**Kick-off: cabinet mist collector with blower**

Machine shops running neat oil and coolant want the mist taken off a group of machines and the air returned to the hall. We will build them a self-contained cabinet mist collector with its own blower, at 120 a year. It is a middle-priced product.

Needs and limits:

- At least 2,200 CFM (1.04 m³/s) with the filters due for change and 0.75 kPa lost in the customer's ducts.
- At least 85% of the oil mist removed, by mass.
- Floor space 1.1 x 2.0 m, counting everything that sticks out. Crane beams pass at 2.9 m.
- No more than 500 kg dry, set down by crane with slings.
- The back may stand against a wall. One person changes filters from the front, without tools.
- It takes the nominal 24 x 24 in filters that customers stock: 594 mm square, with panels 46 mm thick and deep filters on a 22 mm header.
- The inlet fits a 12 in duct. Supply is 460 V, three-phase, 60 Hz, with lockable isolation.
- Collected oil leaves while the unit runs, through a 1 in NPT connection to a low tray or floor drain.
- The operator can see when filters are due, and can set the airflow by hand so that it stays set.
- No hand can reach the fan, with any door open or through the outlet.

It runs whole shifts indoors, in oily air with some chips.

We are a sheet-metal and welding shop. This volume will not pay for press dies, moulds or casting patterns, and final assembly is done by a small crew with a hoist.

# The design

**What the air and the oil ask for**

I size for 2,500 CFM (1.18 m³/s), which leaves a margin over 2,200. I allow 1 kPa across the filters at change and 0.75 kPa in the ducts. Another 0.55 kPa goes to the inlet, blower entry and outlet. The fan must therefore make about 2.3 kPa, and cabinet, doors and drain must live with that suction.

**Design decisions**

1. **Two filter bays side by side.** One 594 mm filter would see 1.04 / 0.353 = 2.9 m/s even at the brief's flow. Knitted mesh starts to shed its oil at about 0.107 x √(870/1.2) = 2.9 m/s. Two bays run at 1.18 / 0.706 = 1.7 m/s. They set the cabinet at 1,524 x 838 mm.

2. **Air rises and oil falls.** Air enters a low plenum and strikes a folded target that drops the chips. It then passes a baffle impinger, a mesh pad and an eight-pocket bag in each bay. The pockets stand upward and hang from rods, so caught oil runs back to the sump. Laid flat, the two bags hold 32 x 0.552 x 0.734 = 13 m² of medium.

3. **Blower on the roof.** The scroll is 675 mm across its narrow way, outlet included. Beside the cabinet it would make 1,524 + 675 = 2,199 mm, over the 2.0 m limit. On the roof it draws straight from the clean room.

4. **A 356 mm wheel on the shaft of a 3,450 rpm motor.** Tip speed is π x 0.356 x 57.5 = 64 m/s. A four-pole motor at 1,750 rpm would need a 702 mm wheel, and the 620 mm wide scroll would grow to about 1.2 m, wider than the floor space. Shaft power is 1.18 x 2,300 / 0.65 = 4.2 kW at an assumed 65% efficiency, so I take 5.6 kW. The wheel is welded 5083 aluminium with ten flat blades, on a keyed steel hub.

5. **An inlet bell that is centred last.** It laps the wheel's eye by 8 mm with a 3 mm radial gap. Welded housings will not hold that gap, so the bell has 12 mm holes on M5 bolts and can shift 3.5 mm each way. It is set on shims from the filter room.

6. **The motor stands shaft down on a ledge.** The ledge fixes the wheel's height and carries the motor while its bolts are slack. Motor, base and wheel lift out as one by two eyes. A rib under the scroll's top is there to keep rocking away from the running 57.5 Hz. I estimate modes at 48 and 79 Hz.

7. **The cabinet is its own frame.** Two folded 2 mm sheets each make one end and half the back. A flat door wall closes the front. A separate tube frame would add joints to seal without adding room. Channels stiffen the walls, and four more stiffen the 3 mm roof under the blower.

8. **A liquid trap, with the sump height set by it.** A valve or pump would need attention or power. The sump's gutter lies at 372 mm and the trap spills at 80 mm. That is 292 mm of oil: 0.292 x 870 x 9.81 = 2.5 kPa, above the fan's 2.3. The dip pipe stands 40 mm deep in a pot with 14 times its bore area, so full suction draws the pot down by only 292 / 15 = 19 mm. A loose strainer covers the drain.

9. **Bags are clamped, then lifted free.** The header gasket needs about 0.0219 m² x 30 kPa = 660 N. The air lifts the bag with 1 kPa x 0.538² = 290 N, and the cradle springs push up with 450 N. A 200 N soaked bag cannot seal by weight. Four eccentrics per bag, on two hand-turned bars, take up to 350 N each and rest 8° past centre. Once released, four springs raise the bag until its gasket clears the deck by 2.5 mm, so it slides out without tearing the foam. Feelers on the door strike a handle that is left raised.

10. **Doors on raised frames.** A 16 mm frame edge squeezes 10 mm foam to 7 mm. Quarter-turn latches need no tool. Suction pulls an upper door shut with up to 2.3 kPa x 0.606 x 0.805 m = 1.1 kN. Two stiffeners keep it flat, and a tube along the hinge edge leads the hinges' load into the door's lips.

11. **A two-blade damper on the outlet.** One lever turns both blades through 90° by a link, and a wing nut clamps it. Placed after the fan, it does not add to cabinet suction when it closes.

12. **Wire guards keep hands from the fan.** The doors open on filters only. Mesh of 25 mm pitch under the roof opening stands 216 mm from the wheel, and the outlet mesh more than 380 mm. They do not save fingers from a door that suction slams. A notice on each door says to stop the fan and wait until the wheel has run down, but a notice can be overlooked. Full protection is missed: each door also needs a switch that keeps the fan off while it is open. The switch's place, its protection from oil and its cable's way to the starter have to be worked out.

**Making, at 120 a year**

- Cabinet, racks, doors, scroll plates and damper frame: laser-cut steel, folded where needed, welded and painted. Flat parts and common bends need no dies of their own.
- Scroll band, spool and inlet collar: laser cut and rolled.
- Bell and wheel shroud: spun, since each is a body of revolution.
- Hub, cams, pegs and pins: turned. The wheel is bored after welding and balanced on its hub.
- Door sealing frames, lock bars and the deck's drain tube: bent from bar and tube. Door post, hinge bars and trap pot: sawn from stock. Cradle springs: coiled from stainless wire.
- Gaskets: cut with steel-rule dies.
- Pocket panels: fibre mat shaped over a simple former, then sewn.
- Prefilter frames and baffles: folded 1 mm aluminium, light to lift and wash.
- Bought: motor, gauge, hinges, latches, mesh mats, guard mesh, damper bushes and handle, pipe fittings, switchgear, cable, door notices and fasteners.

**Assembly**

1. Weld racks, cradle posts, lock stops and lugs to the deck, and the drain pad and coupling to the sump floor.
2. Tack walls, sump, deck and door wall square, then seal-weld them.
3. Add rails, roof, brackets, base and legs. Leak-test and paint.
4. Fit strainer, gauge and hose.
5. Bolt scroll, spool, damper and outlet guard together and hoist them onto the roof.
6. Bolt the motor to its base, key on the balanced wheel, and lower the unit into the scroll.
7. Centre the bell from below and fit its guard.
8. Fit and wire the starter.
9. Fit cradles and locks, load the filters, hang the doors, screw on the trap and fill it with oil.

**Check against the brief**

- **2,200 CFM with loaded filters and ducts:** to be tested; sized for 2,500.
- **85% removal:** to be tested.
- **Floor space 1.1 x 2.0 m:** met, 996 x 1,771 mm over damper guard, lifting brackets and lid latches.
- **Height 2.9 m:** met, 2,572 mm.
- **500 kg dry:** met on estimate: the pieces add up to about 450 kg. Weigh the first unit.
- **Slings:** provided for by four brackets with 22 mm holes; lift to be tested. The beams leave 2,900 - 2,572 = 328 mm over the motor, so the hook's height and the slings' way past the blower have to be worked out before release.
- **Filter change from the front, one person, no tools:** missed for want of a cart. A soaked bag weighs about 20 kg, and the mesh pad must come out before its impinger. Such a bag is too heavy to hold at arm's length, so a cart level with the tracks must take it, with a tray for the oil: beyond the door the rods leave their rails and the pockets fold over. The cart's height, its tray and its hold on the cabinet have to be worked out. No tool is needed: the old rods move over to the new bag, and the spring cotters that keep the loops on them pull out by hand, where clips would take a tool.
- **Back against a wall:** met; nothing is mounted on the back. The starter's lid is hinged on that side and then opens about 95° instead of 120°, which still gives access to the box.
- **Stock filters:** met in size for the 594 mm frames and both thicknesses. A stock deep filter needs its gasket underneath, and without loops for the rods only the air holds its pockets up; to be tested.
- **12 in duct, 460 V supply, lockable isolator:** met: a 303 mm collar slips into the 305 mm duct, motor and switchgear are rated for 460 V or more, and the isolator's knob takes a padlock.
- **Drain while running, 1 in NPT:** met to 2.5 kPa by calculation; the sump lies before the filters and sees at most 2.3 - 1 = 1.3 kPa at the sized flow. Suction with a blocked inlet is to be tested; above 2.5 kPa the sump must stand higher. The outlet is only 92 mm above the floor.
- **Filter reading and hand-set flow:** reading met, by a 0 to 1.25 kPa gauge across the filters. Hand-set flow missed: the damper is set and clamped by hand, but not by everyone from the floor. The damper's handle is 2.1 to 2.2 m above the floor, so many people will need a step. To spare them a fall, a rod must bring lever and clamp down within reach from the floor; its path clear of the doors has to be worked out.
- **Fan out of reach:** met at both openings: square gaps under 25 mm need 120 mm by ISO 13857, and the wheel is 216 and 380 mm away.
- **No press dies, moulds or patterns:** met; the special tools are steel-rule dies, spinning chucks, a former for the pockets and drilling jigs.
- **Small crew with a hoist:** provided for by lifting points on scroll and motor unit; a trial build must show it.
- **Whole shifts in oily air with chips:** not shown. The motor is enclosed and the gaskets are nitrile, but their life needs an endurance run in oil mist.
- **Middle price:** not costed.

Weak spots that remain:

- The motor's lower rocking mode is close to running speed. Bump-test the first unit. If a mode lies nearer 57.5 Hz than estimated, the scroll's rib must be resized.
- The bell must come out before the motor unit is lifted, and be centred again afterwards.
- Lifting the wheel clear takes the motor's top to about 2,735 mm, which leaves little room for slings under 2.9 m. A floor-standing lifting frame with its own hoist, which takes the eyes from beside the motor, has to be worked out, and the crane locked away during the lift.
- The trap hangs on one pipe through a 3 mm lid. Steady the pot when its plug is turned. Whether lid and weld bear a wrench's pull is open, and has to be calculated before release.

**High handle, slamming doors, heavy lifts**

The model that follows still lacks the damper rod, the door switches, the cart and the lifting frame. The first three hold up its release, as do two open points above: the slings' way past the blower and the strength of the trap's lid; the lifting frame must be ready before a motor is first lifted out on site.

design.py (build123d, millimetres) builds the pieces and their assembly, and ends with product, the parts list, where each made piece names the folder of its shop programs. Its other words: bodies: what moves as one, the first standing still; joins: how the copies of a body hold; joints: a tree, each at 0 in the pose drawn; flexible: thin and springy; stops: copies that meet at the end of a range; loops: pins that close a linkage; springs: their two ends; order: each copy with the way it comes from, and how far; show: about six seconds of the product at work; set: formed after fitting; bends: pressed aside as the other moves; carries: the load of its use; yearly: how many are made in a year; spec: the ratings, loads, sizes and flows of such a product; drives: what moves each axis; tools: tool points with their payload; harnesses: wires and cables with their ends, holds and runs, cut to length. Part 1 of 5:

FILE: design.py
"""Cabinet mist collector with a direct-drive blower on its roof, 2,500 CFM."""
from math import copysign, cos, hypot, radians, sin, sqrt, tan

from build123d import *


# Cabinet
WIDTH = 838
LENGTH = 1524  # two filter bays
BASE_Z, ROOF_Z = 305, 1829
WALL, ROOF_T = 2, 3
ROOF_LIP, BASE_LIP, BASE_FLANGE = 27, 22, 40
FIT_UP = 1  # gap at each side of a part that is welded between two walls, or over them
WALL_FOOT = BASE_Z + 2 * WALL
WALL_TOP = ROOF_Z - 2 * ROOF_T + sqrt(ROOF_T**2 - (ROOF_T - FIT_UP) ** 2)  # the roof centres itself on the walls by the radius of its lip
INNER_X, INNER_Y = WIDTH / 2 - WALL, LENGTH / 2 - WALL
WALL_RETURN, SEAM = 40, 30  # fold on the door side, standing seam in the back
CORNER_GAP, MITRE_GAP, CORNER_R, HAND_R = 0.2, 0.1, 3, 8  # corners that a hand meets have the larger radius
SLIP, RUN = 0.2, 0.1  # play on the diameter: of a cut hole round what sits in it, and of a bore round what turns in it
LEG_T, LEG_H, LEG_TOP, LEG_FOOT = 5, 330, 165, 82
LEG_CAP, FOOT_TOE, ANCHOR_D, ANCHOR_AT = 150, 60, 14, (57, 28)
JACK_AT, JACK_L = ANCHOR_AT[::-1], 40  # levelling screw
BRACKET_W, BRACKET_H, BRACKET_OUT, BRACKET_T, BRACKET_TOE = 139, 84, 92, 5, 8
SLING_D = 22
ROOF_RIB_Y, ROOF_RIB_W, ROOF_RIB_H = (270, 520), 60, 40  # the outer pair keeps the roof's fields above 100 Hz
INLET_GUARD_D, GUARD_RING_D, GUARD_RING_LOBE, GUARD_STUDS = 408, 416, 26, 4
WALL_RIB_Z, WALL_RIB_L, WALL_RIB_W, WALL_RIB_H = 810, 960, 50, 30
POST_W, POST_DEEP, POST_L = 20, 40, 1010  # tube behind the strip of wall between the doors; it ends behind the roof's lip
SUMP_HIGH, SUMP_LOW, GUTTER_W, DRAIN_X, DRAIN_HOLE = 403, 370, 120, -280, 30  # underside of the sump floor, as high as the trap needs
DRAIN_PAD_L, DRAIN_PAD_W, DRAIN_PAD_T = 260, 110, 5  # reinforces the gutter round the drain's coupling
INLET_D, INLET_L, INLET_X, INLET_Z = 303, 75, 210, 570  # slips into a 12 in duct and faces the passage behind the racks
DEFLECTOR_W, DEFLECTOR_DEEP, DEFLECTOR_Z, DEFLECTOR_H, DEFLECTOR_ARM = 320, 260, 450, 160, 25
STRAINER_L, STRAINER_W, STRAINER_H, STRAINER_PEG_IN = 240, 100, 36, 11
STRAINER_SLOTS, STRAINER_PITCH, STRAINER_SLOT_W, STRAINER_SLOT_H, STRAINER_TOP_SLOT = (11, 4), 20, 3, 20, 60
DECK_Z = 790  # top of the filter deck under the bags
DECK_GUTTER_W, DECK_GUTTER_DEEP, DECK_APRON_W, DECK_APRON_RISE = 34, 30, 200, 10  # a gutter behind the sills; the back falls toward it
DECK_STEP_X = DECK_GUTTER_W + WALL - INNER_X
DECK_DRAIN_X, DECK_DRAIN_DROP, DECK_DRAIN_RISE, DECK_DRAIN_W = DECK_GUTTER_W / 2 - INNER_X, 300, 100, 110
DECK_DRAIN_D, DECK_DRAIN_WALL, DECK_DRAIN_BEND = 16, 1.5, 35

# Doors, hinges and latches
BAY_Y, DOOR_W, OPENING_W = 342, 660, {"upper": 602, "lower": 598}  # a lower opening is flush with the sides of its rack
DOOR_T, DOOR_LIP, DOOR_PROUD, DOOR_LAP = 1.5, 22, 24.5, 25
DOOR_Z = {"upper": (765, 1616), "lower": (441, 746)}
DOOR_H = {level: top - foot for level, (foot, top) in DOOR_Z.items()}
DOOR_MID = {level: (top + foot) / 2 for level, (foot, top) in DOOR_Z.items()}
OPENING_H = {level: h - 2 * DOOR_LAP for level, h in DOOR_H.items()}
OPENING_R, FRAME_T, FRAME_H = 6, 4, 16  # raised sealing frame
DOOR_GASKET_W, DOOR_GASKET_T, DOOR_GASKET_BAR, DOOR_GASKET_R = 20, 10, 16, 12  # the frame squeezes it by 30%
DRIP_L, DRIP_OUT, DRIP_TIP, DRIP_FOLD, DRIP_TOP = 550, 28, 9, 24, 42  # tip, fold and top are heights above the sill
DOOR_RIB_AT = {"upper": (-120, 120), "lower": ()}
DOOR_RIB_L, DOOR_RIB_W, DOOR_RIB_H, DOOR_RIB_FOOT = 550, 44, 20, 18
STILE_W, STILE_ACCESS = 15, 8.8  # square tube inside the hinge edge
STILE_L = {level: h - 2 * DOOR_T - FIT_UP for level, h in DOOR_H.items()}
HINGE_L, HINGE_D, HINGE_INSET, HINGE_OFF, HINGE_RISE = 76, 16, 72, 12, 17.5
HINGE_LEAF_L, HINGE_PIN, HINGE_WALL_SCREW, HINGE_DOOR_SCREW, HINGE_SCREW_DROP, HINGE_SEAT = 36, 5, 28, 10, 5, 6
HINGE_ARM, HINGE_COUNTERBORE, HINGE_THREAD_L = (-11, 4), 9.5, 8  # the leaf's arm, from the pin
HINGE_DOG_R, HINGE_DOG_ARC, HINGE_DOG_L = (5.6, 14), (258, 282), 9.6  # the stop in the knuckle
HINGE_Y = BAY_Y + DOOR_W / 2 + HINGE_OFF
HINGE_AT = {level: (HINGE_INSET - h / 2, h / 2 - HINGE_INSET) for level, h in DOOR_H.items()}
HINGE_SCREWS = {level: [v + k * HINGE_WALL_SCREW for v in at for k in (-1, 1)] for level, at in HINGE_AT.items()}
LEAF_SCREWS = {level: [v + k * HINGE_DOOR_SCREW for v in at for k in (-1, 1)] for level, at in HINGE_AT.items()}
LEAF_SCREW_DEPTH = DOOR_PROUD - HINGE_RISE + HINGE_SCREW_DROP
HINGE_BAR_W, HINGE_BAR_T = 25, 5  # tapped bar behind the hinges
HINGE_BAR_L = {level: h - 2 * HINGE_INSET + HINGE_L for level, h in DOOR_H.items()}
LATCH_X, LATCH_AT = 275, {"upper": (-270, 270), "lower": (0,)}
LATCH_ROSE_D, LATCH_ROSE_H, LATCH_NECK_D, LATCH_LEVER_OUT, LATCH_LEVER = 28, 5, 22, 33, (110, 13, 15)  # the lever: reach, deep, wide
LATCH_D, LATCH_HOLE, LATCH_FLATS, LATCH_BODY_L, LATCH_STEM_D, LATCH_COLLAR_D, LATCH_SQUARE = 22, 22.5, 20, 18, 12, 16, 8
LATCH_DOG_R, LATCH_DOG_HALF, LATCH_DOG_H, LATCH_THREAD_L = (5, 10), 15, 2.5, 12
LATCH_REACH, LATCH_HEEL, LATCH_CAM_W, LATCH_CAM_T, LATCH_RAMP, LATCH_RAMP_RISE = 45, 12, 28, 5, 11, 4.5
LATCH_GRIP, PANEL_NUT_FLATS, PANEL_NUT_H = DOOR_PROUD + WALL, 27, 5
LATCH_END = LATCH_GRIP + LATCH_CAM_T - 0.3  # short of the cam's face, so that the bolt clamps the cam
DOOR_SWING, LATCH_TURN = 120, 90
NOTICE_W, NOTICE_H, NOTICE_T = 150, 100, 0.5

# Filters of the nominal 24 x 24 in size
FILTER, FILTER_X, FILTER_WINDOW, BAG_WINDOW, FILTER_WINDOW_R, FILTER_PLAY, FILTER_TRAVEL = 594, -95, 550, 532, 10, 3, 650
FILTER_BACK = FILTER_X + FILTER / 2
PANEL_H, PANEL_T, RAIL_FLANGE = 46, 1, 20
RACK_Z, RACK_W = 617, OPENING_W["lower"]
IMPINGER_Z = RACK_Z + WALL + SLIP  # it slides on the paint of the rack's floor, level with the tongue, and the pad slides on it
PAD_Z = IMPINGER_Z + PANEL_H
BAFFLE_W, BAFFLE_H, BAFFLE_PITCH, BAFFLES = 42, 26, 63.5, 9
FILL = FILTER - 6
PULL_SPAN, PULL_FOOT, PULL_H, PULL_W, PULL_T = 90, 20, 20, 25, 2.5
PAD_TRACK_H, PAD_TRACK_FOOT, PAD_TRACK_PLAY, PAD_RAMP_L, PAD_RAMP_RISE = 30, 24, 2, 30, 10
MESH_LAYERS, MESH_WIRES, MESH_PITCH, MESH_STRAND, MESH_HEM = 4, 20, 28, 0.25, 1.2
MESH_W, MESH_T = FILTER - 2 * PANEL_T, (PANEL_H - 2 * PANEL_T) / MESH_LAYERS
HEADER_H, HEADER_T, HEADER_PLATE_T, HEADER_SLOT_W = 22, 1.5, 1, 50
HEADER_SOLE, HEADER_PULL_H, HEADER_PULL_W = 28, 18, 16
HEADER_RIB_L, HEADER_RIB_W, HEADER_RIB_LIP, HEM_SQUEEZE = 586, 12, 6, 0.3
HEADER_CORNER_L, HEADER_CORNER_H, HEADER_RIVET_IN = 24, 12, 14
HEADER_GASKET_L, HEADER_GASKET_W, HEADER_GASKET_T, HEADER_SQUEEZE = 558, 10, 10, 4  # squeezed by 28 to 38% once the locks' play and the header's bow are taken up
HEADER_Z = DECK_Z + HEADER_GASKET_T - HEADER_SQUEEZE
POCKETS, POCKET_PITCH, POCKET_H, MEDIA_T = 8, 68, 734, 2
FLUTES, FLUTE_PITCH, POCKET_W, POCKET_NECK, POCKET_TAPER, HEM_GAP = 9, 59, 552, 70, 130, 0.5
POCKET_MOUTH, POCKET_BODY, POCKET_TIP = (27, 260, 40), (27, 26, 4), (10, 62, 10)  # half thickness, radius of a flute, radius between flutes
MOUTH_EASE, TIP_EASE = 0.6, 2.5
POCKET_Z = HEADER_Z + HEADER_T + HEADER_PLATE_T
LOOP_H, LOOP_W, LOOP_FOOT, LOOP_T = 20, 12, 8, 1
ROD_D, ROD_L, ROD_CHAMFER, ROD_X = 8, 598, 1, 3 * FLUTE_PITCH
COTTER_D, COTTER_TOP, COTTER_TIP = 2, 22, 7  # spring cotter: its wire, and its reach above and below the rod's axis
ROD_COTTER = ((POCKETS - 1) * POCKET_PITCH + LOOP_W) / 2 + COTTER_D
ROD_Z = POCKET_Z + POCKET_H + LOOP_H - ROD_D / 2
ROD_RAIL_H, ROD_RAIL_FOOT, ROD_RAIL_TAB = 36, 28, 20

# Bag cradle: four springs lift two tracks, and with them a released bag, until its gasket is 2.5 clear of the deck
TRACK_T, TRACK_H, TRACK_FOOT, TRACK_FRONT, TRACK_RAMP_L, TRACK_RAMP_DROP = 3, 18, 15, 290, 24, 7
TRACK_Y, TRACK_Z, TRACK_EAR_W, TRACK_EAR_OUT = FILTER / 2 + FILTER_PLAY, HEADER_Z - TRACK_T, 30, 31
BAG_STOP_W, BAG_STOP_H, BAG_STOP_BOLT = 35, 21, 22
CRADLE_LIFT, CRADLE_SPARE = 6.5, 1  # its travel above and below the locked place
ROD_RAIL_Z = ROD_Z - ROD_D / 2 - CRADLE_SPARE  # the pockets are never drawn taut before the header is clamped
GUIDE_X, GUIDE_Y, GUIDE_D, GUIDE_STEM_D, GUIDE_TIP = 250, 319, 12, 8, 4
SPRING_D, SPRING_WIRE, SPRING_COILS, SPRING_FREE, SPRING_L = 18, 2, 6, 46, 26  # 76 N each when lifted, against 240 N of soaked bag and cradle
EAR_Z = DECK_Z + SPRING_L - TRACK_Z
GUIDE_GROOVE = SPRING_L + TRACK_T + CRADLE_LIFT

# Header locks: eccentrics that rest past centre
LOCK_Y, LOCK_D, LOCK_X, LOCK_L, LOCK_HANDLE, LOCK_BEND = 292, 10, -400, 530, 220, 20
CAM_D, CAM_THROW, CAM_W, CAM_BORE, CAM_CHAMFER, CAM_PIN, CAM_PIN_L = 32, 7.5, 20, 10.1, 3, 4, 24
LUG_X, LUG_T, LUG_H, LUG_IN, LUG_OUT, LUG_BEVEL, LUG_HOLE, LUG_RELIEF, LUG_R = 205, 5, 68, 14, 42, 20, 10.5, 2, 5
LUG_CLEAR = CRADLE_LIFT + 5.5
CAM_X = [FILTER_X + s * (LUG_X - (LUG_T + CAM_W) / 2 - 0.5) for s in (-1, 1)]
LOCK_DIP, LOCK_OPEN, CAM_PAST = 15, 97, 8
LOCK_Z = HEADER_Z + HEADER_H + CAM_D / 2 + CAM_THROW * cos(radians(CAM_PAST))
LOCK_STOP_D, LOCK_STOP_SPIGOT, LOCK_STOP_L, LOCK_STOP_CHAMFER, LOCK_STOP_Z = 14, 8, 28, 1, DECK_Z - DECK_GUTTER_DEEP / 2
LOCK_STOP_Y = LOCK_Y - (LOCK_Z - LOCK_STOP_Z) / tan(radians(LOCK_DIP)) + (LOCK_D + LOCK_STOP_D) / 2 / sin(radians(LOCK_DIP))
LOCK_CLIP_UP, LOCK_CLIP_T, LOCK_CLIP_W, LOCK_CLIP_SEAT = 130, 0.4, 10, 7.6  # holds a raised handle against the head of its screw
LOCK_CLIP_JAW = [(5.8, 0), (5.8, 7), (4.6, 11.5), (7.4, 17)]
CLIP_PLATE_W, CLIP_PLATE_T = 20, 4
FEELER_Y, FEELER_Z, FEELER_OUT, FEELER_T = 276, LOCK_Z + 24, 49, 3  # on the door; it meets a raised handle 12 before the door is shut
FEELER_W, FEELER_FOOT_W, FEELER_FOOT_H = 38, 30, 24

# Drain trap: a dip pipe in a pot, with 1 in NPT fittings
# Oil spills 292 below the sump floor, which is 2.5 kPa; that suction draws the pot down by 19 of its 40 of seal.
NPT1_D, NPT1_PITCH, NPT1_BORE, NPT1_IN = 33.4, 2.209, 26.6, 17  # taper threads, made up with sealant, are drawn parallel
COUPLING_D, COUPLING_L, DIP_PIPE_L, NPT1_SPARE, PLUG_SQUARE, PLUG_H = 44, 30, 317.5, 3, 21, 16
POT_W, POT_T, POT_H, POT_RIM, POT_HOLE = 100, 3, 105, 5, 25
POT_Z, POT_PLUG_Z, POT_OUTLET_Z = 23, 53, 92.5

# Pressure gauge and taps, 1/8 in NPT
GAUGE_X, GAUGE_Z, TAP_Z = -310, 1352, 630
GAUGE_D, BEZEL_D, DIAL_D, GAUGE_DEEP, DIAL_DEEP, LENS_DEEP = 114, 121, 106, 55, 46, 52
POINTER_Y, POINTER_L, POINTER_SWING, ZERO_Y = -36, 62, 80, -46
GAUGE_PORT_Y, GAUGE_PORT_X, DIAL_SCREWS = 33, -50, [(-40, 0), (40, 0)]
BEZEL_FROM, LENS_T, DIAL_T, ARBOR_D, DIAL_SCREW_D, ZERO_SCREW_D = 41, 2, 1, 2, 2, 7
TICKS, TICK_R, TICK_W, TICK_DEEP, POINTER_W, POINTER_STOP_R, POINTER_STOP_D = {26: 4, 6: 8}, 60, 0.7, 0.3, 1.2, 42, 3  # ticks: how many, how long
GAUGE_SCREWS = (3, 105, 60)  # how many, their circle, the first one's angle
NPT8_D, NPT8_PITCH, NPT8_IN, NPT8_DEEP = 10.3, 0.941, 7, 9
TAP_HOLE, TAP_SEAL_D, TAP_SEAL_T, TAP_RIM_D, TAP_RIM_T, TAP_BOSS_D, TAP_BOSS_H = 11, 15.9, 2, 35, 3, 20, 10
HOSE_D, HOSE_BORE, TAP_OUT, TAP_UP, TAP_LEAN, CONNECTOR_L = 6, 4, 18, 30, 18, 14

# Blower housing
SCROLL_Z, SCROLL_H, SCROLL_T, SCROLL_RIM = 1932, 270, 3, 2
SCROLL_FRONT, SCROLL_STEP, SCROLL_R = 440, 65, 402  # a three-arc spiral that loses one step each quarter turn
SCROLL_RIGHT, SCROLL_BACK, SCROLL_LEFT = (SCROLL_FRONT - k * SCROLL_STEP for k in (1, 2, 3))
SCROLL_TOP, SCROLL_MID, OUTLET_H = SCROLL_Z + SCROLL_H, SCROLL_Z + SCROLL_H / 2, SCROLL_H - 2 * SCROLL_T
OUTLET_X, OUTLET_W = -300, 350
OUTLET_Y = -SCROLL_FRONT + SCROLL_T + OUTLET_W / 2
CUTOFF_X, CUTOFF_BACK, CUTOFF_ANGLE = -190, 86, 125
FLANGE_T, OUTLET_FLANGE_W, OUTLET_FLANGE_H = 5, 456, 370
OUTLET_BOLT_PITCH, OUTLET_BOLT_Z = 135, 160
SIDE_BOLTS = [(u * 1.5 * OUTLET_BOLT_PITCH, v * OUTLET_BOLT_Z) for u in (-1, 1) for v in (-1, 0, 1)]
CROSS_BOLTS = [(u * 0.5 * OUTLET_BOLT_PITCH, v * OUTLET_BOLT_Z) for u in (-1, 1) for v in (-1, 1)]
RING_D, RING_CIRCLE, RING_BOLTS, WHEEL_HOLE = 480, 440, 8, 370
SPOOL_D = 390
FLANGE_GASKET_T, FLANGE_GAP = 3, 2.5  # nitrile sheet, free and as bolted
SCROLL_DRAIN_AT = (100, 250)
SCROLL_RIB_FROM, SCROLL_RIB_L, SCROLL_RIB_H, SCROLL_RIB_T, SCROLL_RIB_ANGLE = 188, 205, 16, 6, -35
BELL_D, BELL_T, BELL_MOUTH_R, BELL_CONE_H, BELL_GAP, BELL_LAP = 376, 1.5, 157, 88, 3, 8
BELL_MOUTH_BEND, BELL_THROAT_BEND, BELL_OPENING = 15, 40, 336
BELL_BOLTS, BELL_HOLE = (6, 352), 12  # bolts: how many, their circle; the bell shifts 3.5 each way on them
BELL_Z = SCROLL_Z - BELL_T
SPOOL_Z, SPOOL_TOP = ROOF_Z + FLANGE_GAP, SCROLL_Z - FLANGE_GAP
SPOOL_L = SPOOL_TOP - SPOOL_Z - 2 * FLANGE_T

# Backward-inclined wheel for 1.18 m3/s at about 2.3 kPa total pressure and 3,450 rpm
# It is of welded aluminium, with 44 MPa at the blades' welds, and is balanced to G 6.3 on its hub, which then stays in it.
WHEEL_Z, WHEEL_D, WHEEL_T, WHEEL_H, WHEEL_EYE_R = 2172, 356, 8, 132, 112
BLADES, BLADE_T, BLADE_OFFSET, BLADE_FROM, BLADE_TO, BLADE_TIP_H = 10, 6, 114, 48, 130, 80
BLADE_MID, BLADE_TAB_W, BLADE_TAB_H = (BLADE_FROM + BLADE_TO) / 2, 30, 5
SHROUD_T, SHROUD_ANGLE, SHROUD_BEND = 5, 20, 15
HUB_D, HUB_L, HUB_FLANGE_D, HUB_FLANGE_T, HUB_NECK_D, HUB_TOP = 64, 60, 120, 10, 48, 27
WHEEL_BORE, HUB_SEAT_D = 66, 66.05  # H7/r6
HUB_CIRCLE, HUB_BOLTS, HUB_BOLT_START, SET_SCREW_Z, SET_SCREW_L, HUB_CHAMFER, HUB_LEAD_IN = 96, 6, 45, -38, 12, 1, 0.5
SHAFT_D, SHAFT_UNDER, SHAFT_L, KEY, KEY_L = 34.925, 0.013, 85.7, 7.94, 60  # keyed shaft 1 3/8 in
KEY_MID = sqrt(SHAFT_D**2 - KEY**2) / 2
KEYWAY_W, KEYWAY_TO = KEY + 0.04, KEY_MID + KEY / 2 + 0.2
SHAFT_TAP_L, KEEPER_D, KEEPER_T = 24, 56, 6

# Motor, NEMA 213T with 215T foot holes, and its base
MOTOR_Z, MOTOR_D, MOTOR_COWL_D, MOTOR_COWL_Z, MOTOR_H = WHEEL_Z + HUB_TOP, 232, 244, 285, 373
MOTOR_CORE_D, MOTOR_FRONT, MOTOR_BACK, FINS, FIN_T, FIN_FROM, FIN_TO = 204, 18, 315, 48, 3.5, 62, 300
COWL_T, COWL_R, COWL_LUGS, ROTOR_D, ROTOR_FROM, ROTOR_TO, AIR_GAP = 2, 18, 4, 110, 90, 230, 0.5
GRILLE_RINGS, GRILLE_SLOT, GRILLE_SPOKES, GRILLE_SPOKE = range(30, 100, 14), 6, 6, 10  # radii, width, and the spokes' number and angle
MOTOR_FAN_D, MOTOR_FAN_Z, MOTOR_FAN_H, MOTOR_FAN_T, MOTOR_FAN_BLADES, MOTOR_FAN_BORE = 200, 320, 40, 3, 7, 30
MOTOR_AXIS_H, FOOT_ACROSS, FOOT_ALONG, FOOT_FIRST, FOOT_T = 133.35, 215.9, 177.8, 88.9, 5
FOOT_HOLE, FOOT_END, FOOT_WEB_X, FOOT_WEB_T, MOTOR_EYE_Y, MOTOR_EYE_D = 10.4, 15, 60, 24, 144, 24
FOOT_HOLES = [(s * FOOT_ACROSS / 2, FOOT_FIRST + k * FOOT_ALONG) for s in (-1, 1) for k in (0, 1)]
JBOX_X, JBOX_W, JBOX_H, JBOX_Z, JBOX_T, JBOX_R, JBOX_SCREW, JBOX_COVER_T = 179, 110, 90, 238, 3, 8, 39, 2
JBOX_BLOCK_Y, JBOX_BLOCK_W, JBOX_BLOCK_L = -28, 20, 56  # terminal block
MOUNT_T, SHELF_W, SHELF_TOP, SHELF_FLARE = 6, 305, 2533, (55, 80)
MOUNT_Z = SCROLL_TOP + FLANGE_GAP + MOUNT_T
SLOT_L, SLOT_W, SLOT_Z = 100, 11, (2301, 2472)
RIB_X, RIB_TOP, RIB_FOOT = 76, 18, 62
CHEEK_X, CHEEK_H = 168, 130
EYE_X, EYE_Z, EYE_D, EYE_W = 135, 2480, 16, 38  # lifting lugs
EYE_Y = {-1: 55, 1: -83}  # the line through the eyes passes over the centre of mass of motor, base and wheel
LEDGE_W = 120
SHAFT_HOLE, JOURNAL_D, SEAL_D, SEAL_T, SEAL_SQUEEZE = 50, 40, 170, 3, 0.5
SEAL_RING_T, SEAL_SPACER_D, SEAL_BOLTS = 1.5, 10, (4, 150, 45)  # bolts: how many, their circle, the first one's angle

# Outlet damper and guard
DAMPER_L, DAMPER_T, VANE_PITCH = 254, 3, 124
DAMPER_X = OUTLET_X - FLANGE_T - FLANGE_GAP - DAMPER_L / 2
DAMPER_SIDE = OUTLET_W / 2 + DAMPER_T
VANE_SHAFT_D, BUSH_D, BUSH_FLANGE_D, BUSH_FLANGE_T, VANE_SHAFT_OUT, VANE_SHAFT_CHAMFER = 12, 16, 21, 3, 8, 1.5
BUSH_BARB, BUSH_SLIT = 0.4, 2.5
VANE_T, VANE_FLAT, VANE_SCREWS, VANE_L, DAMPER_TURN = 2, 3, (-130, 0, 130), 346, 90
LEVER_T, LEVER_W, LEVER_L, LEVER_ANGLE, CRANK_R, CLAMP_R = 5, 22, 100, 45, 40, 60
GRIP_D, GRIP_L, GRIP_BALL, GRIP_THREAD_L = 10, 80, 25, 10  # ball handle on the lever
LEVER_Y = DAMPER_SIDE + VANE_SHAFT_OUT
VANE_W, VANE_SEAT_L, VANE_FLOAT = VANE_PITCH - 2, VANE_L + 1, 0.3
LINK_T, LINK_PIN, LINK_PLAY = 3, 8, 0.3
PIN_SEAT_D, PIN_RUN_D, PIN_HEAD_D, PIN_HEAD_T, PIN_TIP, PIN_CHAMFER = 8.04, 7.9, 12, 2, 3, 0.5
PIN_GROOVE = LEVER_T + LINK_T + 2 * LINK_PLAY
QUADRANT_X, QUADRANT_W, QUADRANT_R, QUADRANT_SPAN, QUADRANT_BOLT, QUADRANT_END, QUADRANT_T = 37, 30, 72, 88, 106, 118, 2
GUARD_W, GUARD_H, GUARD_T, WIRE_D, WIRE_PITCH, WIRES_UP, WIRES_ACROSS = 390, 356, 2, 3, 25, 13, 9
WIRE_UP_L, WIRE_ACROSS_L, CROSS_WIRE_Z = 280, 350, 3.9

# Starter on the far end wall
STARTER_X, STARTER_Z, STARTER_W, STARTER_H, STARTER_DEEP, STARTER_T, STARTER_FLANGE = 110, 1225, 400, 450, 130, 1.5, 18
STARTER_STUDS, STARTER_STUD_HOLE = [(u, v) for u in (-170, 170) for v in (-125, 145)], 7
SITE_STUD = (65, 190)  # stands in the cabinet's wall and passes the box, so the supply's earth bonds both
BOX_STUDS = {"motor": (-30, -180), "control": (-100, 190), "0 V": (-130, -175), "lid": (-175, -200)}
EARTH_STUDS, EARTH_W, RING_T, STUD_L = {"site": SITE_STUD, **BOX_STUDS}, 7.4, 1, 20
LID_PLAY, LID_GAP, LID_GASKET_W, LID_GASKET_T, LID_GASKET_OUT, LID_STUD = 9, 3.5, 10, 5, 3, EARTH_STUDS["lid"]
LID_W, LID_OUT = STARTER_DEEP + LID_GAP + STARTER_T, STARTER_FLANGE + LID_PLAY + STARTER_T
LID_HINGE_V, LID_BRACKET_H, LID_BRACKET_T = 160, 30, 4
LID_LATCH_U, LID_LATCH_V, LID_CAM_REACH, LID_CAM_LAP, LID_KEY_H = 150, 185, 35, 8, 8
LID_KEEPER_L, LID_KEEPER_H = 36, 17
PLATE_W, PLATE_T, PLATE_RIM = 6.7, 2, 12
DIN_U, DIN_V, DIN_L, DIN_SCREW = -25, 35, 310, 148
DIN_W, DIN_WEB, DIN_H, DIN_T, DIN_CLAW = 35, 27, 7.5, 1, (1.5, 4)  # top-hat rail to EN 60715; a device's claw: reach and depth
DIN_SCREWS = [(DIN_U + k * DIN_SCREW, DIN_V) for k in (-1, 0, 1)]
TIE_MOUNTS = {"mains": (128, -60, 90), "feed top": (20, 140, 90), "feed side": (-78, 75, 0), "coil top": (-3, 75, 0), "coil": (-3, -45, 0),
              "motor": (-40, -45, 0), "supply": (-100, -120, 90), "left": (27, -120, 90), "right": (70, -120, 90)}  # u, v, and 90 where the wires run across
TIE_SCREWS, TIE_MOUNT_H, TIE_MOUNT_SEAT = [(u, v) for u, v, _ in TIE_MOUNTS.values()], 9, 2
BREAKER_U, CONTACTOR_U, TERMINAL_U, CONTROL_BREAKER_U, POWER_UNIT_U = 85, 32, -40, -109, -145
BREAKER_H, CONTACTOR_H, OVERLOAD_H, POWER_UNIT_H, ISOLATOR_H, BLOCK_H = 84, 78, 56, 125, 56, 36
POLE_W, CONTACTOR_W, POWER_UNIT_W, BLOCK_DEEP, ISOLATOR_DEEP = 18, 45, 32, 45, 54
BREAKER_DEEP, CONTACTOR_DEEP, POWER_UNIT_DEEP = (60, 68), (68, 84), (98, 102)  # from the rail to the shoulder and to the nose
DEVICE_NOSE, WELL_D, WELL_DEEP, WELL_INSET = 44, 7, 5, 8  # wells of the terminal screws
CONTACTOR_PITCH, POWER_UNIT_PITCH, ISOLATOR_PITCH, BLOCK_PITCH = 12, 9, 14, 16  # of their terminals
TERMINAL_W, TERMINAL_H, TERMINAL_DEEP, TERMINAL_ENTRY, END_CLAMP_W, END_CLAMP_DEEP = 6.2, 48, 40, 18, 6, 28
CONTROL_W, ISOLATOR_V, BUTTON_V, DEVICE_HOLE = 70, 45, {"Start": -65, "Stop": -115, "Emergency": -175}, 22.5
DEVICE_NOTCH_W, DEVICE_NOTCH_TO = 3.2, 24.1 - DEVICE_HOLE / 2  # keyed hole to IEC 60947-5-1
ISOLATOR_TURN, ISOLATOR_W, ISOLATOR_PLATE, ISOLATOR_PLATE_T, KNOB_D, KNOB_H = 90, 50, 64, 5, 48, 16
NECK_D, NECK_L, STEM_D, STEM_COLLAR_D, STEM_COLLAR_Z = 22, 14, 10, 13, (-5, -3)
BUTTON_D, BUTTON_Z, BUTTON_TRAVEL, BUTTON_BEZEL_D, BUTTON_BEZEL_H, BLOCK_W = 23, 7, 4, 29, 11, 30
MUSHROOM_D, MUSHROOM_Z, LEGEND_D, LEGEND_T = 40, (18, 30), 60, 1
GLAND_D, GLAND_THREAD_L, GLAND_FLATS, GLAND_CAP_D, GLAND_CAP_Z, GLAND_NUT_FLATS = 20, 10, 24, 23, (7, 25), 26
CABLE_X, SUPPLY_U, GLAND_W, GLAND_HOLE, CABLE_D = 150, 145, 45, 20.4, 9.6
BRIDGE_SPAN, BRIDGE_FOOT, BRIDGE_H, BRIDGE_W, BRIDGE_PITCH, ROOF_BRIDGE_PITCH = 24, 16, 12, 12, 150, 120
WALL_BRIDGES = {where: 80 + k * BRIDGE_PITCH for k, where in enumerate(("eaves", "wall"))}  # below the roof
ROOF_BRIDGES = {where: 40 + k * ROOF_BRIDGE_PITCH for k, where in enumerate(("verge", "roof", "mid-roof", "riser"))}  # from the roof's edge
BAND_BRIDGES = {where: SCROLL_Z + 34 + k * BRIDGE_PITCH for k, where in enumerate(("lower band", "upper band"))}
MOTOR_GLAND_U = STARTER_X - CABLE_X

# Fasteners: across flats, head height, nut height; washers: bore, outside, thickness
HEX = {5: (8, 3.5, 4.7), 6: (10, 4, 5.2), 8: (13, 5.3, 6.8), 10: (16, 6.4, 8.4)}
WASHER = {6: (6.4, 12, 1.6), 8: (8.4, 16, 1.6), 10: (10.5, 20, 2)}
WIDE = {5: (5.3, 20, 1.5)}
TOOTHED = {4: (4.3, 8, 0.5), 5: (5.3, 10, 0.6), 6: (6.4, 11, 0.7), 10: (10.5, 18, 0.9)}
CLEAR = {3: 3.4, 4: 4.5, 5: 5.5, 6: 6.6, 8: 9, 10: 11}
STUD_HOLE, WELD_NUT_HOLE, WELD_NUT_H = 6, 12.6, 7
CLIP_D, CLIP_GROOVE = 6, 0.75  # DIN 6799
RIVET_D, RIVET_HOLE, RIVET_HEAD, RIVET_BULB = 3.2, 3.3, (6.4, 0.9), (4.6, 2.5)  # ISO 15979; head and bulb: across, high
NYLON_COLLAR = (15, 12.8, 11.4)  # ISO 7040 M10: across at its root and top, height of the nut

SIDES = (-1, 1)
UP = (Align.CENTER, Align.CENTER, Align.MIN)
CUT = Mode.SUBTRACT


# Sketches and features that many pieces share

def row(count, pitch):
    return [(k - (count - 1) / 2) * pitch for k in range(count)]


def polar(radius, angle):
    return radius * cos(radians(angle)), radius * sin(radians(angle))


def ring_of(count, circle, start=0):
    return [polar(circle / 2, start + k * 360 / count) for k in range(count)]


def outline(plane, corners):
    """A face through corners (u, v) or (u, v, radius)."""
    with BuildSketch(plane) as sketch:
        Polygon(*[c[:2] for c in corners], align=None)
        for u, v, radius in (c for c in corners if len(c) == 3):
            fillet(sketch.vertices().sort_by_distance((u, v, 0))[0], radius)
    return sketch.sketch


def folded(plane, line, t):
    """The section of a sheet that lies left of a line. Inside radii are one thickness, or a corner's third number."""
    points = [Vector(p[0], p[1]) for p in line]
    ways = [(b - a).normalized() for a, b in zip(points, points[1:])]
    near, far = [], []
    for given, p, a, b in zip(line, points, [ways[0], *ways], [*ways, ways[-1]]):
        q = p + Vector(-a.Y - b.Y, a.X + b.X) * (t / (1 + a.dot(b)))
        turn, r = a.cross(b).Z, given[2] if len(given) == 3 else t
        radii = ((), ()) if abs(turn) < 1e-9 else ((r + t,), (r,)) if turn > 0 else ((r,), (r + t,))
        near.append((p.X, p.Y, *radii[0]))
        far.append((q.X, q.Y, *radii[1]))
    return outline(plane, near + far[::-1])


def circles(plane, places, d):
    with BuildSketch(plane) as sketch:
        with Locations(*places):
            Circle(d / 2)
    return sketch.sketch


def rectangles(plane, places, w, h, r=0):
    with BuildSketch(plane) as sketch:
        with Locations(*places):
            RectangleRounded(w, h, r) if r else Rectangle(w, h)
    return sketch.sketch


def hexagon(plane, flats):
    with BuildSketch(plane) as sketch:
        RegularPolygon(flats / 2, 6, major_radius=False)
    return sketch.sketch


def sector(plane, inner, outer, start, end):
    with BuildSketch(plane) as sketch:
        with BuildLine():
            for radius in (inner, outer):
                CenterArc((0, 0), radius, start, end - start)
            for angle in (start, end):
                Line(polar(inner, angle), polar(outer, angle))
        make_face()
    return sketch.sketch


def drill(plane, places, d, reach=10):
    """Round holes through all that lies within reach of the plane."""
    extrude(circles(plane, places, d), reach, both=True, mode=CUT)


def window(plane, places, w, h, r=0, reach=20):
    extrude(rectangles(plane, places, w, h, r), reach, both=True, mode=CUT)


def turn(profile, mode=Mode.ADD):
    """A profile of (radius, z) revolved about Z."""
    revolve(outline(Plane.XZ, profile), Axis.Z, mode=mode)


def clip_groove(z):
    revolve(rectangles(Plane.XZ, [(CLIP_D, z)], CLIP_D, CLIP_GROOVE), Axis.Z, mode=CUT)


def tray(w, l, h, t):
    """A floor on z = 0 with four folded sides; those across y close the corners."""
    extrude(folded(Plane.XZ, [(-w / 2, h), (-w / 2, 0), (w / 2, 0), (w / 2, h)], t), l / 2 - 2 * t, both=True)
    extrude(folded(Plane.YZ, [(-l / 2, h), (-l / 2, 0), (l / 2, 0), (l / 2, h)], t), w / 2 - 2 * t, both=True)
    above_bend = Plane.XY.offset(2 * t)
    extrude(rectangles(above_bend, [(0, s * (l - t) / 2) for s in SIDES], w, t), h - 2 * t)
    extrude(rectangles(above_bend, [(s * (w - t) / 2, 0) for s in SIDES], t, l - 2 * (t + CORNER_GAP)), h - 2 * t)


def strip(line, t, length):
    """A folded section along X."""
    with BuildPart() as piece:
        extrude(folded(Plane.YZ, line, t), length / 2, both=True)
    return piece.part


def channel(w, h, t, length):
    return strip([(-w / 2, h), (-w / 2, 0), (w / 2, 0), (w / 2, h)], t, length)


def hat(span, foot, rise, t, length):
    y = span / 2
    return strip([(-y - foot, 0), (-y, 0), (-y, rise), (y, rise), (y, 0), (y + foot, 0)], t, length)


def mitred_rail(line, t, side, setback):
    """One side of a frame, along X with its outer face on y = 0: the web ends square, the flanges are mitred."""
    half, deep = side / 2 - MITRE_GAP, max(p[0] for p in line)
    with BuildPart() as piece:
        extrude(folded(Plane.YZ, line, t), half - setback, both=True)
        for s in SIDES:
            mitre = [(s * half, 0), (s * half, deep + 1), (s * (half - deep - 1), deep + 1)]
            extrude(outline(Plane.XY, mitre), max(p[1] for p in line), mode=CUT)
    return piece.part


def tube(d, bore, length):
    with BuildPart() as piece:
        Cylinder(d / 2, length, align=UP)
        Cylinder(bore / 2, length, align=UP, mode=CUT)
    return piece.part


def bolted_ring(bore, t):
    with BuildPart() as piece:
        Cylinder(RING_D / 2, t, align=UP)
        drill(Plane.XY, [(0, 0)], bore)
        drill(Plane.XY, ring_of(RING_BOLTS, RING_CIRCLE), CLEAR[10])
    return piece.part


# Cabinet

def wall_sheet():
    """An end wall with half of the back; the origin is the middle of its lower outside edge."""
    x = WIDTH / 2
    line = [(-x, WALL_RETURN), (-x, 0), (x, 0), (x, LENGTH / 2), (x - SEAM, LENGTH / 2)]
    extrude(folded(Plane.XY, line, WALL), WALL_TOP - WALL_FOOT)


def make_gauge_wall():
    with BuildPart() as piece:
        wall_sheet()
        gauge = GAUGE_Z - WALL_FOOT
        drill(Plane.XZ, [(GAUGE_X, gauge), (GAUGE_X, TAP_Z - WALL_FOOT)], TAP_HOLE)
        drill(Plane.XZ, [(GAUGE_X + u, gauge + v) for u, v in ring_of(*GAUGE_SCREWS)], CLEAR[3])
    return piece.part


def make_inlet_wall():
    with BuildPart() as piece:
        wall_sheet()
        mirror(about=Plane.XZ, mode=Mode.REPLACE)
        drill(Plane.XZ, [(INLET_X, INLET_Z - WALL_FOOT)], INLET_D + 2 * SLIP)
        drill(Plane.XZ, [(STARTER_X - u, STARTER_Z + v - WALL_FOOT) for u, v in (*STARTER_STUDS, SITE_STUD)], STUD_HOLE)
    return piece.part


def make_door_wall():
    with BuildPart() as piece:
        Box(LENGTH - 2 * WALL_RETURN, WALL_TOP - WALL_FOOT, WALL, align=(Align.CENTER, Align.MIN, Align.MIN))
        for level, mid in DOOR_MID.items():
            window(Plane.XY, [(s * BAY_Y, mid - WALL_FOOT) for s in SIDES], OPENING_W[level], OPENING_H[level], OPENING_R)
            drill(Plane.XY, [(s * HINGE_Y, mid - WALL_FOOT + v) for s in SIDES for v in HINGE_SCREWS[level]], CLEAR[5])
    return piece.part


def make_door_post():
    with BuildPart() as piece:
        with BuildSketch():
            RectangleRounded(POST_DEEP, POST_W, 2 * WALL)
            RectangleRounded(POST_DEEP - 2 * WALL, POST_W - 2 * WALL, WALL, mode=CUT)
        extrude(amount=POST_L)
    return piece.part


def hinge_bar(level):
    with BuildPart() as piece:
        Box(HINGE_BAR_L[level], HINGE_BAR_W, HINGE_BAR_T)
        drill(Plane.XY, [(v, 0) for v in HINGE_SCREWS[level]], 5)
    return piece.part


def make_upper_hinge_bar():
    return hinge_bar("upper")


def make_lower_hinge_bar():
    return hinge_bar("lower")


def inside_plan():
    """Floor and deck lie against the back wall, and the door wall is laid on them last; they clear the end walls, their returns and the standing seam."""
    x, y, seam, notch, front = INNER_X, INNER_Y - FIT_UP, WALL + FIT_UP, WIDTH / 2 - SEAM - FIT_UP, LENGTH / 2 - WALL_RETURN - FIT_UP
    half = [(notch, seam), (x, seam, WALL), (x, y, WALL), (FIT_UP - x, y, WALL), (FIT_UP - x, front), (-x, front - FIT_UP)]
    return outline(Plane.XY, half + [(c[0], -c[1], *c[2:]) for c in half[::-1]])


def strainer_pegs():
    return [(DRAIN_X + s * (STRAINER_L / 2 - STRAINER_PEG_IN), s * (STRAINER_W / 2 - STRAINER_PEG_IN)) for s in SIDES]


def make_sump_floor():
    fall = SUMP_HIGH - SUMP_LOW
    with BuildPart() as piece:
        line = [(-LENGTH / 2, fall), (-GUTTER_W / 2, 0), (GUTTER_W / 2, 0), (LENGTH / 2, fall)]
        extrude(folded(Plane.YZ, line, WALL), WIDTH / 2, both=True)
        extrude(inside_plan(), fall + 2 * WALL, mode=Mode.INTERSECT)
        drill(Plane.XY, [(DRAIN_X, 0)], DRAIN_HOLE)
        drill(Plane.XY, strainer_pegs(), LOCK_STOP_SPIGOT + SLIP)
    return piece.part


def make_drain_pad():
    """Seal-welded under the gutter, over the pegs' dressed plug welds; it spreads the moment of a wrench on the trap."""
    with BuildPart() as piece:
        extrude(rectangles(Plane.XY, [(0, 0)], DRAIN_PAD_L, DRAIN_PAD_W, HAND_R), DRAIN_PAD_T)
        drill(Plane.XY, [(0, 0)], COUPLING_D + SLIP)
    return piece.part


def make_chip_strainer():
    """Stands loose over the drain, mouth down on two pegs, and lifts out so that the gutter can be raked."""
    with BuildPart() as piece:
        tray(STRAINER_L, STRAINER_W, STRAINER_H, WALL)
        for side, count in zip((Plane.XZ, Plane.YZ), STRAINER_SLOTS):
            window(side, [(u, STRAINER_H) for u in row(count, STRAINER_PITCH)], STRAINER_SLOT_W, 2 * STRAINER_SLOT_H, 1, STRAINER_L)
        window(Plane.XY, [(u, 0) for u in row(STRAINER_SLOTS[0], STRAINER_PITCH)], STRAINER_SLOT_W, STRAINER_TOP_SLOT, 1, WALL)
    return piece.part


def make_filter_deck():
    """A gutter along the doors, a level seat for the bags, and an apron that rises to the back wall."""
    line = [(-WIDTH / 2, -DECK_GUTTER_DEEP), (DECK_STEP_X, -DECK_GUTTER_DEEP), (DECK_STEP_X, 0), (WIDTH / 2 - DECK_APRON_W, 0), (WIDTH / 2, DECK_APRON_RISE)]
    pegs = [(k * BAY_Y + s * LOCK_STOP_Y, LOCK_STOP_Z - DECK_Z + WALL) for k in SIDES for s in SIDES]
    with BuildPart() as piece:
        extrude(folded(Plane.XZ, line, WALL), LENGTH / 2, both=True)
        extrude(inside_plan(), DECK_GUTTER_DEEP, both=True, mode=Mode.INTERSECT)
        window(Plane.XY, [(FILTER_X, s * BAY_Y) for s in SIDES], BAG_WINDOW, BAG_WINDOW, FILTER_WINDOW_R)
        drill(Plane.XY.offset(-DECK_GUTTER_DEEP), [(DECK_DRAIN_X, 0)], DECK_DRAIN_D + SLIP)
        drill(Plane.YZ.offset(DECK_STEP_X), pegs, LOCK_STOP_SPIGOT + SLIP)  # lock stops and cradle guides are plug welded
        drill(Plane.XY, [p for bay in SIDES for side in SIDES for p in guide_places(bay, side)], GUIDE_STEM_D + SLIP)
    return piece.part


def guide_places(bay, side):
    return [(FILTER_X + k * GUIDE_X, bay * BAY_Y + side * GUIDE_Y) for k in SIDES]


def make_roof():
    with BuildPart() as piece:
        tray(WIDTH + 2 * (FIT_UP + ROOF_T), LENGTH + 2 * (FIT_UP + ROOF_T), ROOF_LIP, ROOF_T)
        drill(Plane.XY, [(0, 0)], SPOOL_D - 2 * SCROLL_T)
        drill(Plane.XY, ring_of(RING_BOLTS, RING_CIRCLE, 180 / RING_BOLTS), WELD_NUT_HOLE)
        drill(Plane.XY, ring_of(GUARD_STUDS, RING_CIRCLE), STUD_HOLE)
    return piece.part


def make_roof_stiffener():
    return channel(ROOF_RIB_W, ROOF_RIB_H, ROOF_T, 2 * (INNER_X - 2 * FIT_UP))


def make_inlet_guard():
    # keeps a hand in the filter room from the wheel
    with BuildPart() as piece:
        for plane, z in ((Plane.XZ, WIRE_D / 2), (Plane.YZ, CROSS_WIRE_Z)):
            for u in row(INLET_GUARD_D // WIRE_PITCH, WIRE_PITCH):
                extrude(circles(plane, [(u, z)], WIRE_D), sqrt(INLET_GUARD_D**2 / 4 - u**2), both=True, clean=False)
    return piece.part


def make_inlet_guard_ring():
    """Carries the mesh under the roof on four studs, and comes off when the bell is to be set."""
    with BuildPart() as piece:
        with BuildSketch():
            Circle(GUARD_RING_D / 2)
            with PolarLocations(RING_CIRCLE / 4, GUARD_STUDS):
                SlotCenterToCenter(RING_CIRCLE / 2, GUARD_RING_LOBE)
        extrude(amount=GUARD_T)
        drill(Plane.XY, [(0, 0)], SPOOL_D - 2 * SCROLL_T)
        drill(Plane.XY, ring_of(GUARD_STUDS, RING_CIRCLE), CLEAR[6])
    return piece.part


def make_wall_stiffener():
    return channel(WALL_RIB_W, WALL_RIB_H, WALL, WALL_RIB_L)


def base_rail(side):
    return mitred_rail([(0, BASE_LIP), (0, 0), (BASE_FLANGE, 0)], WALL, side + 2 * WALL, LEG_T)


def make_end_base_rail():
    return base_rail(WIDTH)


def make_side_base_rail():
    return base_rail(LENGTH)


def make_leg():
    with BuildPart() as piece:
        extrude(folded(Plane.XY, [(0, LEG_TOP), (0, 0), (LEG_TOP, 0)], LEG_T), LEG_H)
        for face in (Plane.XZ, Plane.YZ):
            extrude(outline(face, [(LEG_FOOT, 0), (LEG_TOP, 0), (LEG_TOP, LEG_H)]), LEG_T, both=True, mode=CUT)
    return piece.part


def corner_plate(reach, toe):
    return outline(Plane.XY, [(LEG_T, LEG_T, LEG_T + 1), (reach, LEG_T), (reach, toe), (toe, reach), (LEG_T, reach)])


def make_leg_cap():
    with BuildPart() as piece:
        extrude(corner_plate(LEG_CAP, BASE_FLANGE), LEG_T)
    return piece.part


def make_foot_pad():
    with BuildPart() as piece:
        extrude(corner_plate(LEG_FOOT - 2, FOOT_TOE), LEG_T)
        drill(Plane.XY, [ANCHOR_AT], ANCHOR_D)
        drill(Plane.XY, [JACK_AT], WELD_NUT_HOLE)
    return piece.part


def make_lifting_bracket():
    """A shelf on z = 0 with a back and two gussets folded from it; the origin is the middle of its free edge."""
    side = [(0, 0), (BRACKET_OUT, 0), (BRACKET_OUT, BRACKET_H), (BRACKET_OUT - BRACKET_TOE, BRACKET_H), (0, 2 * BRACKET_T)]
    with BuildPart() as piece:
        tray(BRACKET_W, 2 * BRACKET_OUT, BRACKET_H, BRACKET_T)
        extrude(outline(Plane.YZ, side), BRACKET_W, both=True, mode=Mode.INTERSECT)
        drill(Plane.XY, [(0, BRACKET_OUT / 2 - BRACKET_T)], SLING_D)
    return piece.part


def make_bracket_pad():
    with BuildPart() as piece:
        extrude(rectangles(Plane.XY, [(0, 0)], BRACKET_W, BRACKET_H - ROOF_LIP, 1), FIT_UP + ROOF_T)
    return piece.part


def make_inlet_collar():
    return tube(INLET_D, INLET_D - 2 * WALL, INLET_L)


def make_inlet_deflector():
    """A target on four arms with folded feet: it takes the chips and turns the jet aside, off the wet floor. The wall is y = 0."""
    x, y = DEFLECTOR_W / 2, -DEFLECTOR_DEEP
    with BuildPart() as piece:
        extrude(folded(Plane.XY, [(-x - DEFLECTOR_ARM, -WALL), (-x, -WALL), (-x, y), (x, y), (x, -WALL), (x + DEFLECTOR_ARM, -WALL)], WALL), DEFLECTOR_H)
        window(Plane.YZ, [(0, DEFLECTOR_H / 2)], 2 * (DEFLECTOR_DEEP - DEFLECTOR_ARM), DEFLECTOR_H - 2 * DEFLECTOR_ARM, DEFLECTOR_ARM, DEFLECTOR_W)
    return piece.part


def make_prefilter_rack():
    """A tray that hangs under the deck; its tongue reaches the cross bar of the door gasket."""
    y, h, back = RACK_W / 2 + WALL, DECK_Z - WALL - RACK_Z, FILTER_BACK + WALL
    with BuildPart() as piece:
        extrude(folded(Plane.YZ.offset(-INNER_X), [(-y, h), (-y, 0), (y, 0), (y, h)], WALL), INNER_X + back - 2 * WALL)
        extrude(folded(Plane.XZ, [(-WIDTH / 2 - FRAME_H, 0), (back, 0), (back, h)], WALL), y - 2 * WALL, both=True)
        above_bend = Plane.XY.offset(2 * WALL)
        extrude(rectangles(above_bend, [(back - WALL, s * (y - WALL / 2)) for s in SIDES], 2 * WALL, WALL), h - 2 * WALL)
        extrude(rectangles(above_bend, [(back - WALL / 2, 0)], WALL, RACK_W - 2 * CORNER_GAP), h - 2 * WALL)
        window(Plane.XY, [(FILTER_X, 0)], FILTER_WINDOW, FILTER_WINDOW, FILTER_WINDOW_R)
        gutter = [(-WIDTH / 2, h - DECK_GUTTER_DEEP), (DECK_STEP_X, h - DECK_GUTTER_DEEP, 2 * WALL), (DECK_STEP_X, h, WALL),
                  (0, h), (0, h + WALL), (-WIDTH / 2, h + WALL)]
        extrude(outline(Plane.XZ, gutter), y, both=True, mode=CUT)
    return piece.part


def make_pad_track():
    """Holds the pad down against the air. Both ends are turned up as lead-ins, so it fits either side."""
    end = (INNER_X + FILTER_BACK) / 2 - FIT_UP
    ramps = [(-end, PAD_RAMP_RISE), (PAD_RAMP_L - end, 0), (end - PAD_RAMP_L, 0), (end, PAD_RAMP_RISE)]
    with BuildPart() as piece:
        extrude(folded(Plane.YZ, [(0, PAD_TRACK_H), (0, 0), (PAD_TRACK_FOOT, 0)], WALL), end - PAD_RAMP_L - 2 * WALL, both=True)
        extrude(folded(Plane.XZ.offset(-PAD_TRACK_FOOT), ramps, WALL), PAD_TRACK_FOOT - 2 * WALL)
    return piece.part

def bag_track():
    """A runner under the header's edge and a web beside it, both flared at the door, with two ears that lie on the springs. The web's face is y = 0."""
    t, root, back = TRACK_T, -TRACK_FRONT - TRACK_T, FILTER / 2 + BAG_STOP_W
    extrude(folded(Plane.YZ.offset(-TRACK_FRONT), [(-TRACK_FOOT, 0), (t, 0), (t, TRACK_H)], t), TRACK_FRONT + back)
    extrude(folded(Plane.XZ.offset(t), [(root - TRACK_RAMP_L, -TRACK_RAMP_DROP), (root, 0), (0, 0)], t), TRACK_FOOT - t)
    extrude(folded(Plane.XY.offset(2 * t), [(root - TRACK_RAMP_L, TRACK_RAMP_DROP), (root, 0), (0, 0)], t), TRACK_H - 2 * t)
    for start, end in ((-GUIDE_X - TRACK_EAR_W / 2, TRACK_EAR_W / 2 - GUIDE_X), (GUIDE_X - TRACK_EAR_W / 2, back)):
        extrude(folded(Plane.YZ.offset(start), [(t, 2 * t), (t, EAR_Z), (TRACK_EAR_OUT, EAR_Z)], t), end - start)
    ears = Plane.XY.offset(EAR_Z)
    drill(ears, [(s * GUIDE_X, GUIDE_Y - TRACK_Y) for s in SIDES], CLEAR[GUIDE_STEM_D])
    drill(ears, [(FILTER / 2 + BAG_STOP_BOLT, GUIDE_Y - TRACK_Y)], 5)


def make_left_bag_track():
    with BuildPart() as piece:
        bag_track()
    return piece.part


def make_right_bag_track():
    with BuildPart() as piece:
        bag_track()
        mirror(about=Plane.XZ, mode=Mode.REPLACE)
    return piece.part


def make_bag_stop():
    """Bolted across the tracks' rear ears, it keeps them upright; its face is x = 0."""
    with BuildPart() as piece:
        extrude(folded(Plane.XZ, [(TRACK_T, TRACK_T - BAG_STOP_H), (TRACK_T, 0), (BAG_STOP_W, 0)], TRACK_T), FILTER_WINDOW / 2, both=True)
        extrude(rectangles(Plane.XY, [(TRACK_T + BAG_STOP_W / 2, 0)], BAG_STOP_W - 2 * TRACK_T, 2 * (TRACK_Y + TRACK_EAR_OUT), CORNER_R), TRACK_T)
        drill(Plane.XY, [(BAG_STOP_BOLT, s * GUIDE_Y) for s in SIDES], CLEAR[5])
    return piece.part


def make_cradle_guide():
    """Stands on the deck inside a spring; the track's ear moves between its shoulder and a DIN 6799 clip."""
    r, stem, shoulder, top = GUIDE_D / 2, GUIDE_STEM_D / 2, SPRING_L - CRADLE_SPARE, GUIDE_GROOVE + GUIDE_TIP
    with BuildPart() as piece:
        turn([(0, -WALL), (stem, -WALL), (stem, 0), (r, 0), (r, shoulder), (stem, shoulder), (stem, top), (0, top)])
        chamfer(piece.edges().sort_by(Axis.Z)[-1], PIN_CHAMFER)
        clip_groove(GUIDE_GROOVE + CLIP_GROOVE / 2)
    return piece.part


def make_cradle_spring():
    return tube(SPRING_D, SPRING_D - 2 * SPRING_WIRE, SPRING_L)


def make_rod_rail():
    """A ledge for the bag's rods and a strut between the long walls, with a tab folded outward at each end."""
    with BuildPart() as piece:
        extrude(folded(Plane.YZ, [(0, ROD_RAIL_H), (0, 0), (ROD_RAIL_FOOT, 0)], WALL), INNER_X - 2 * WALL, both=True)
        tabs = [(INNER_X, -ROD_RAIL_TAB), (INNER_X, WALL), (-INNER_X, WALL), (-INNER_X, -ROD_RAIL_TAB)]
        extrude(folded(Plane.XY.offset(3 * WALL), tabs, WALL), ROD_RAIL_H - 3 * WALL)
    return piece.part
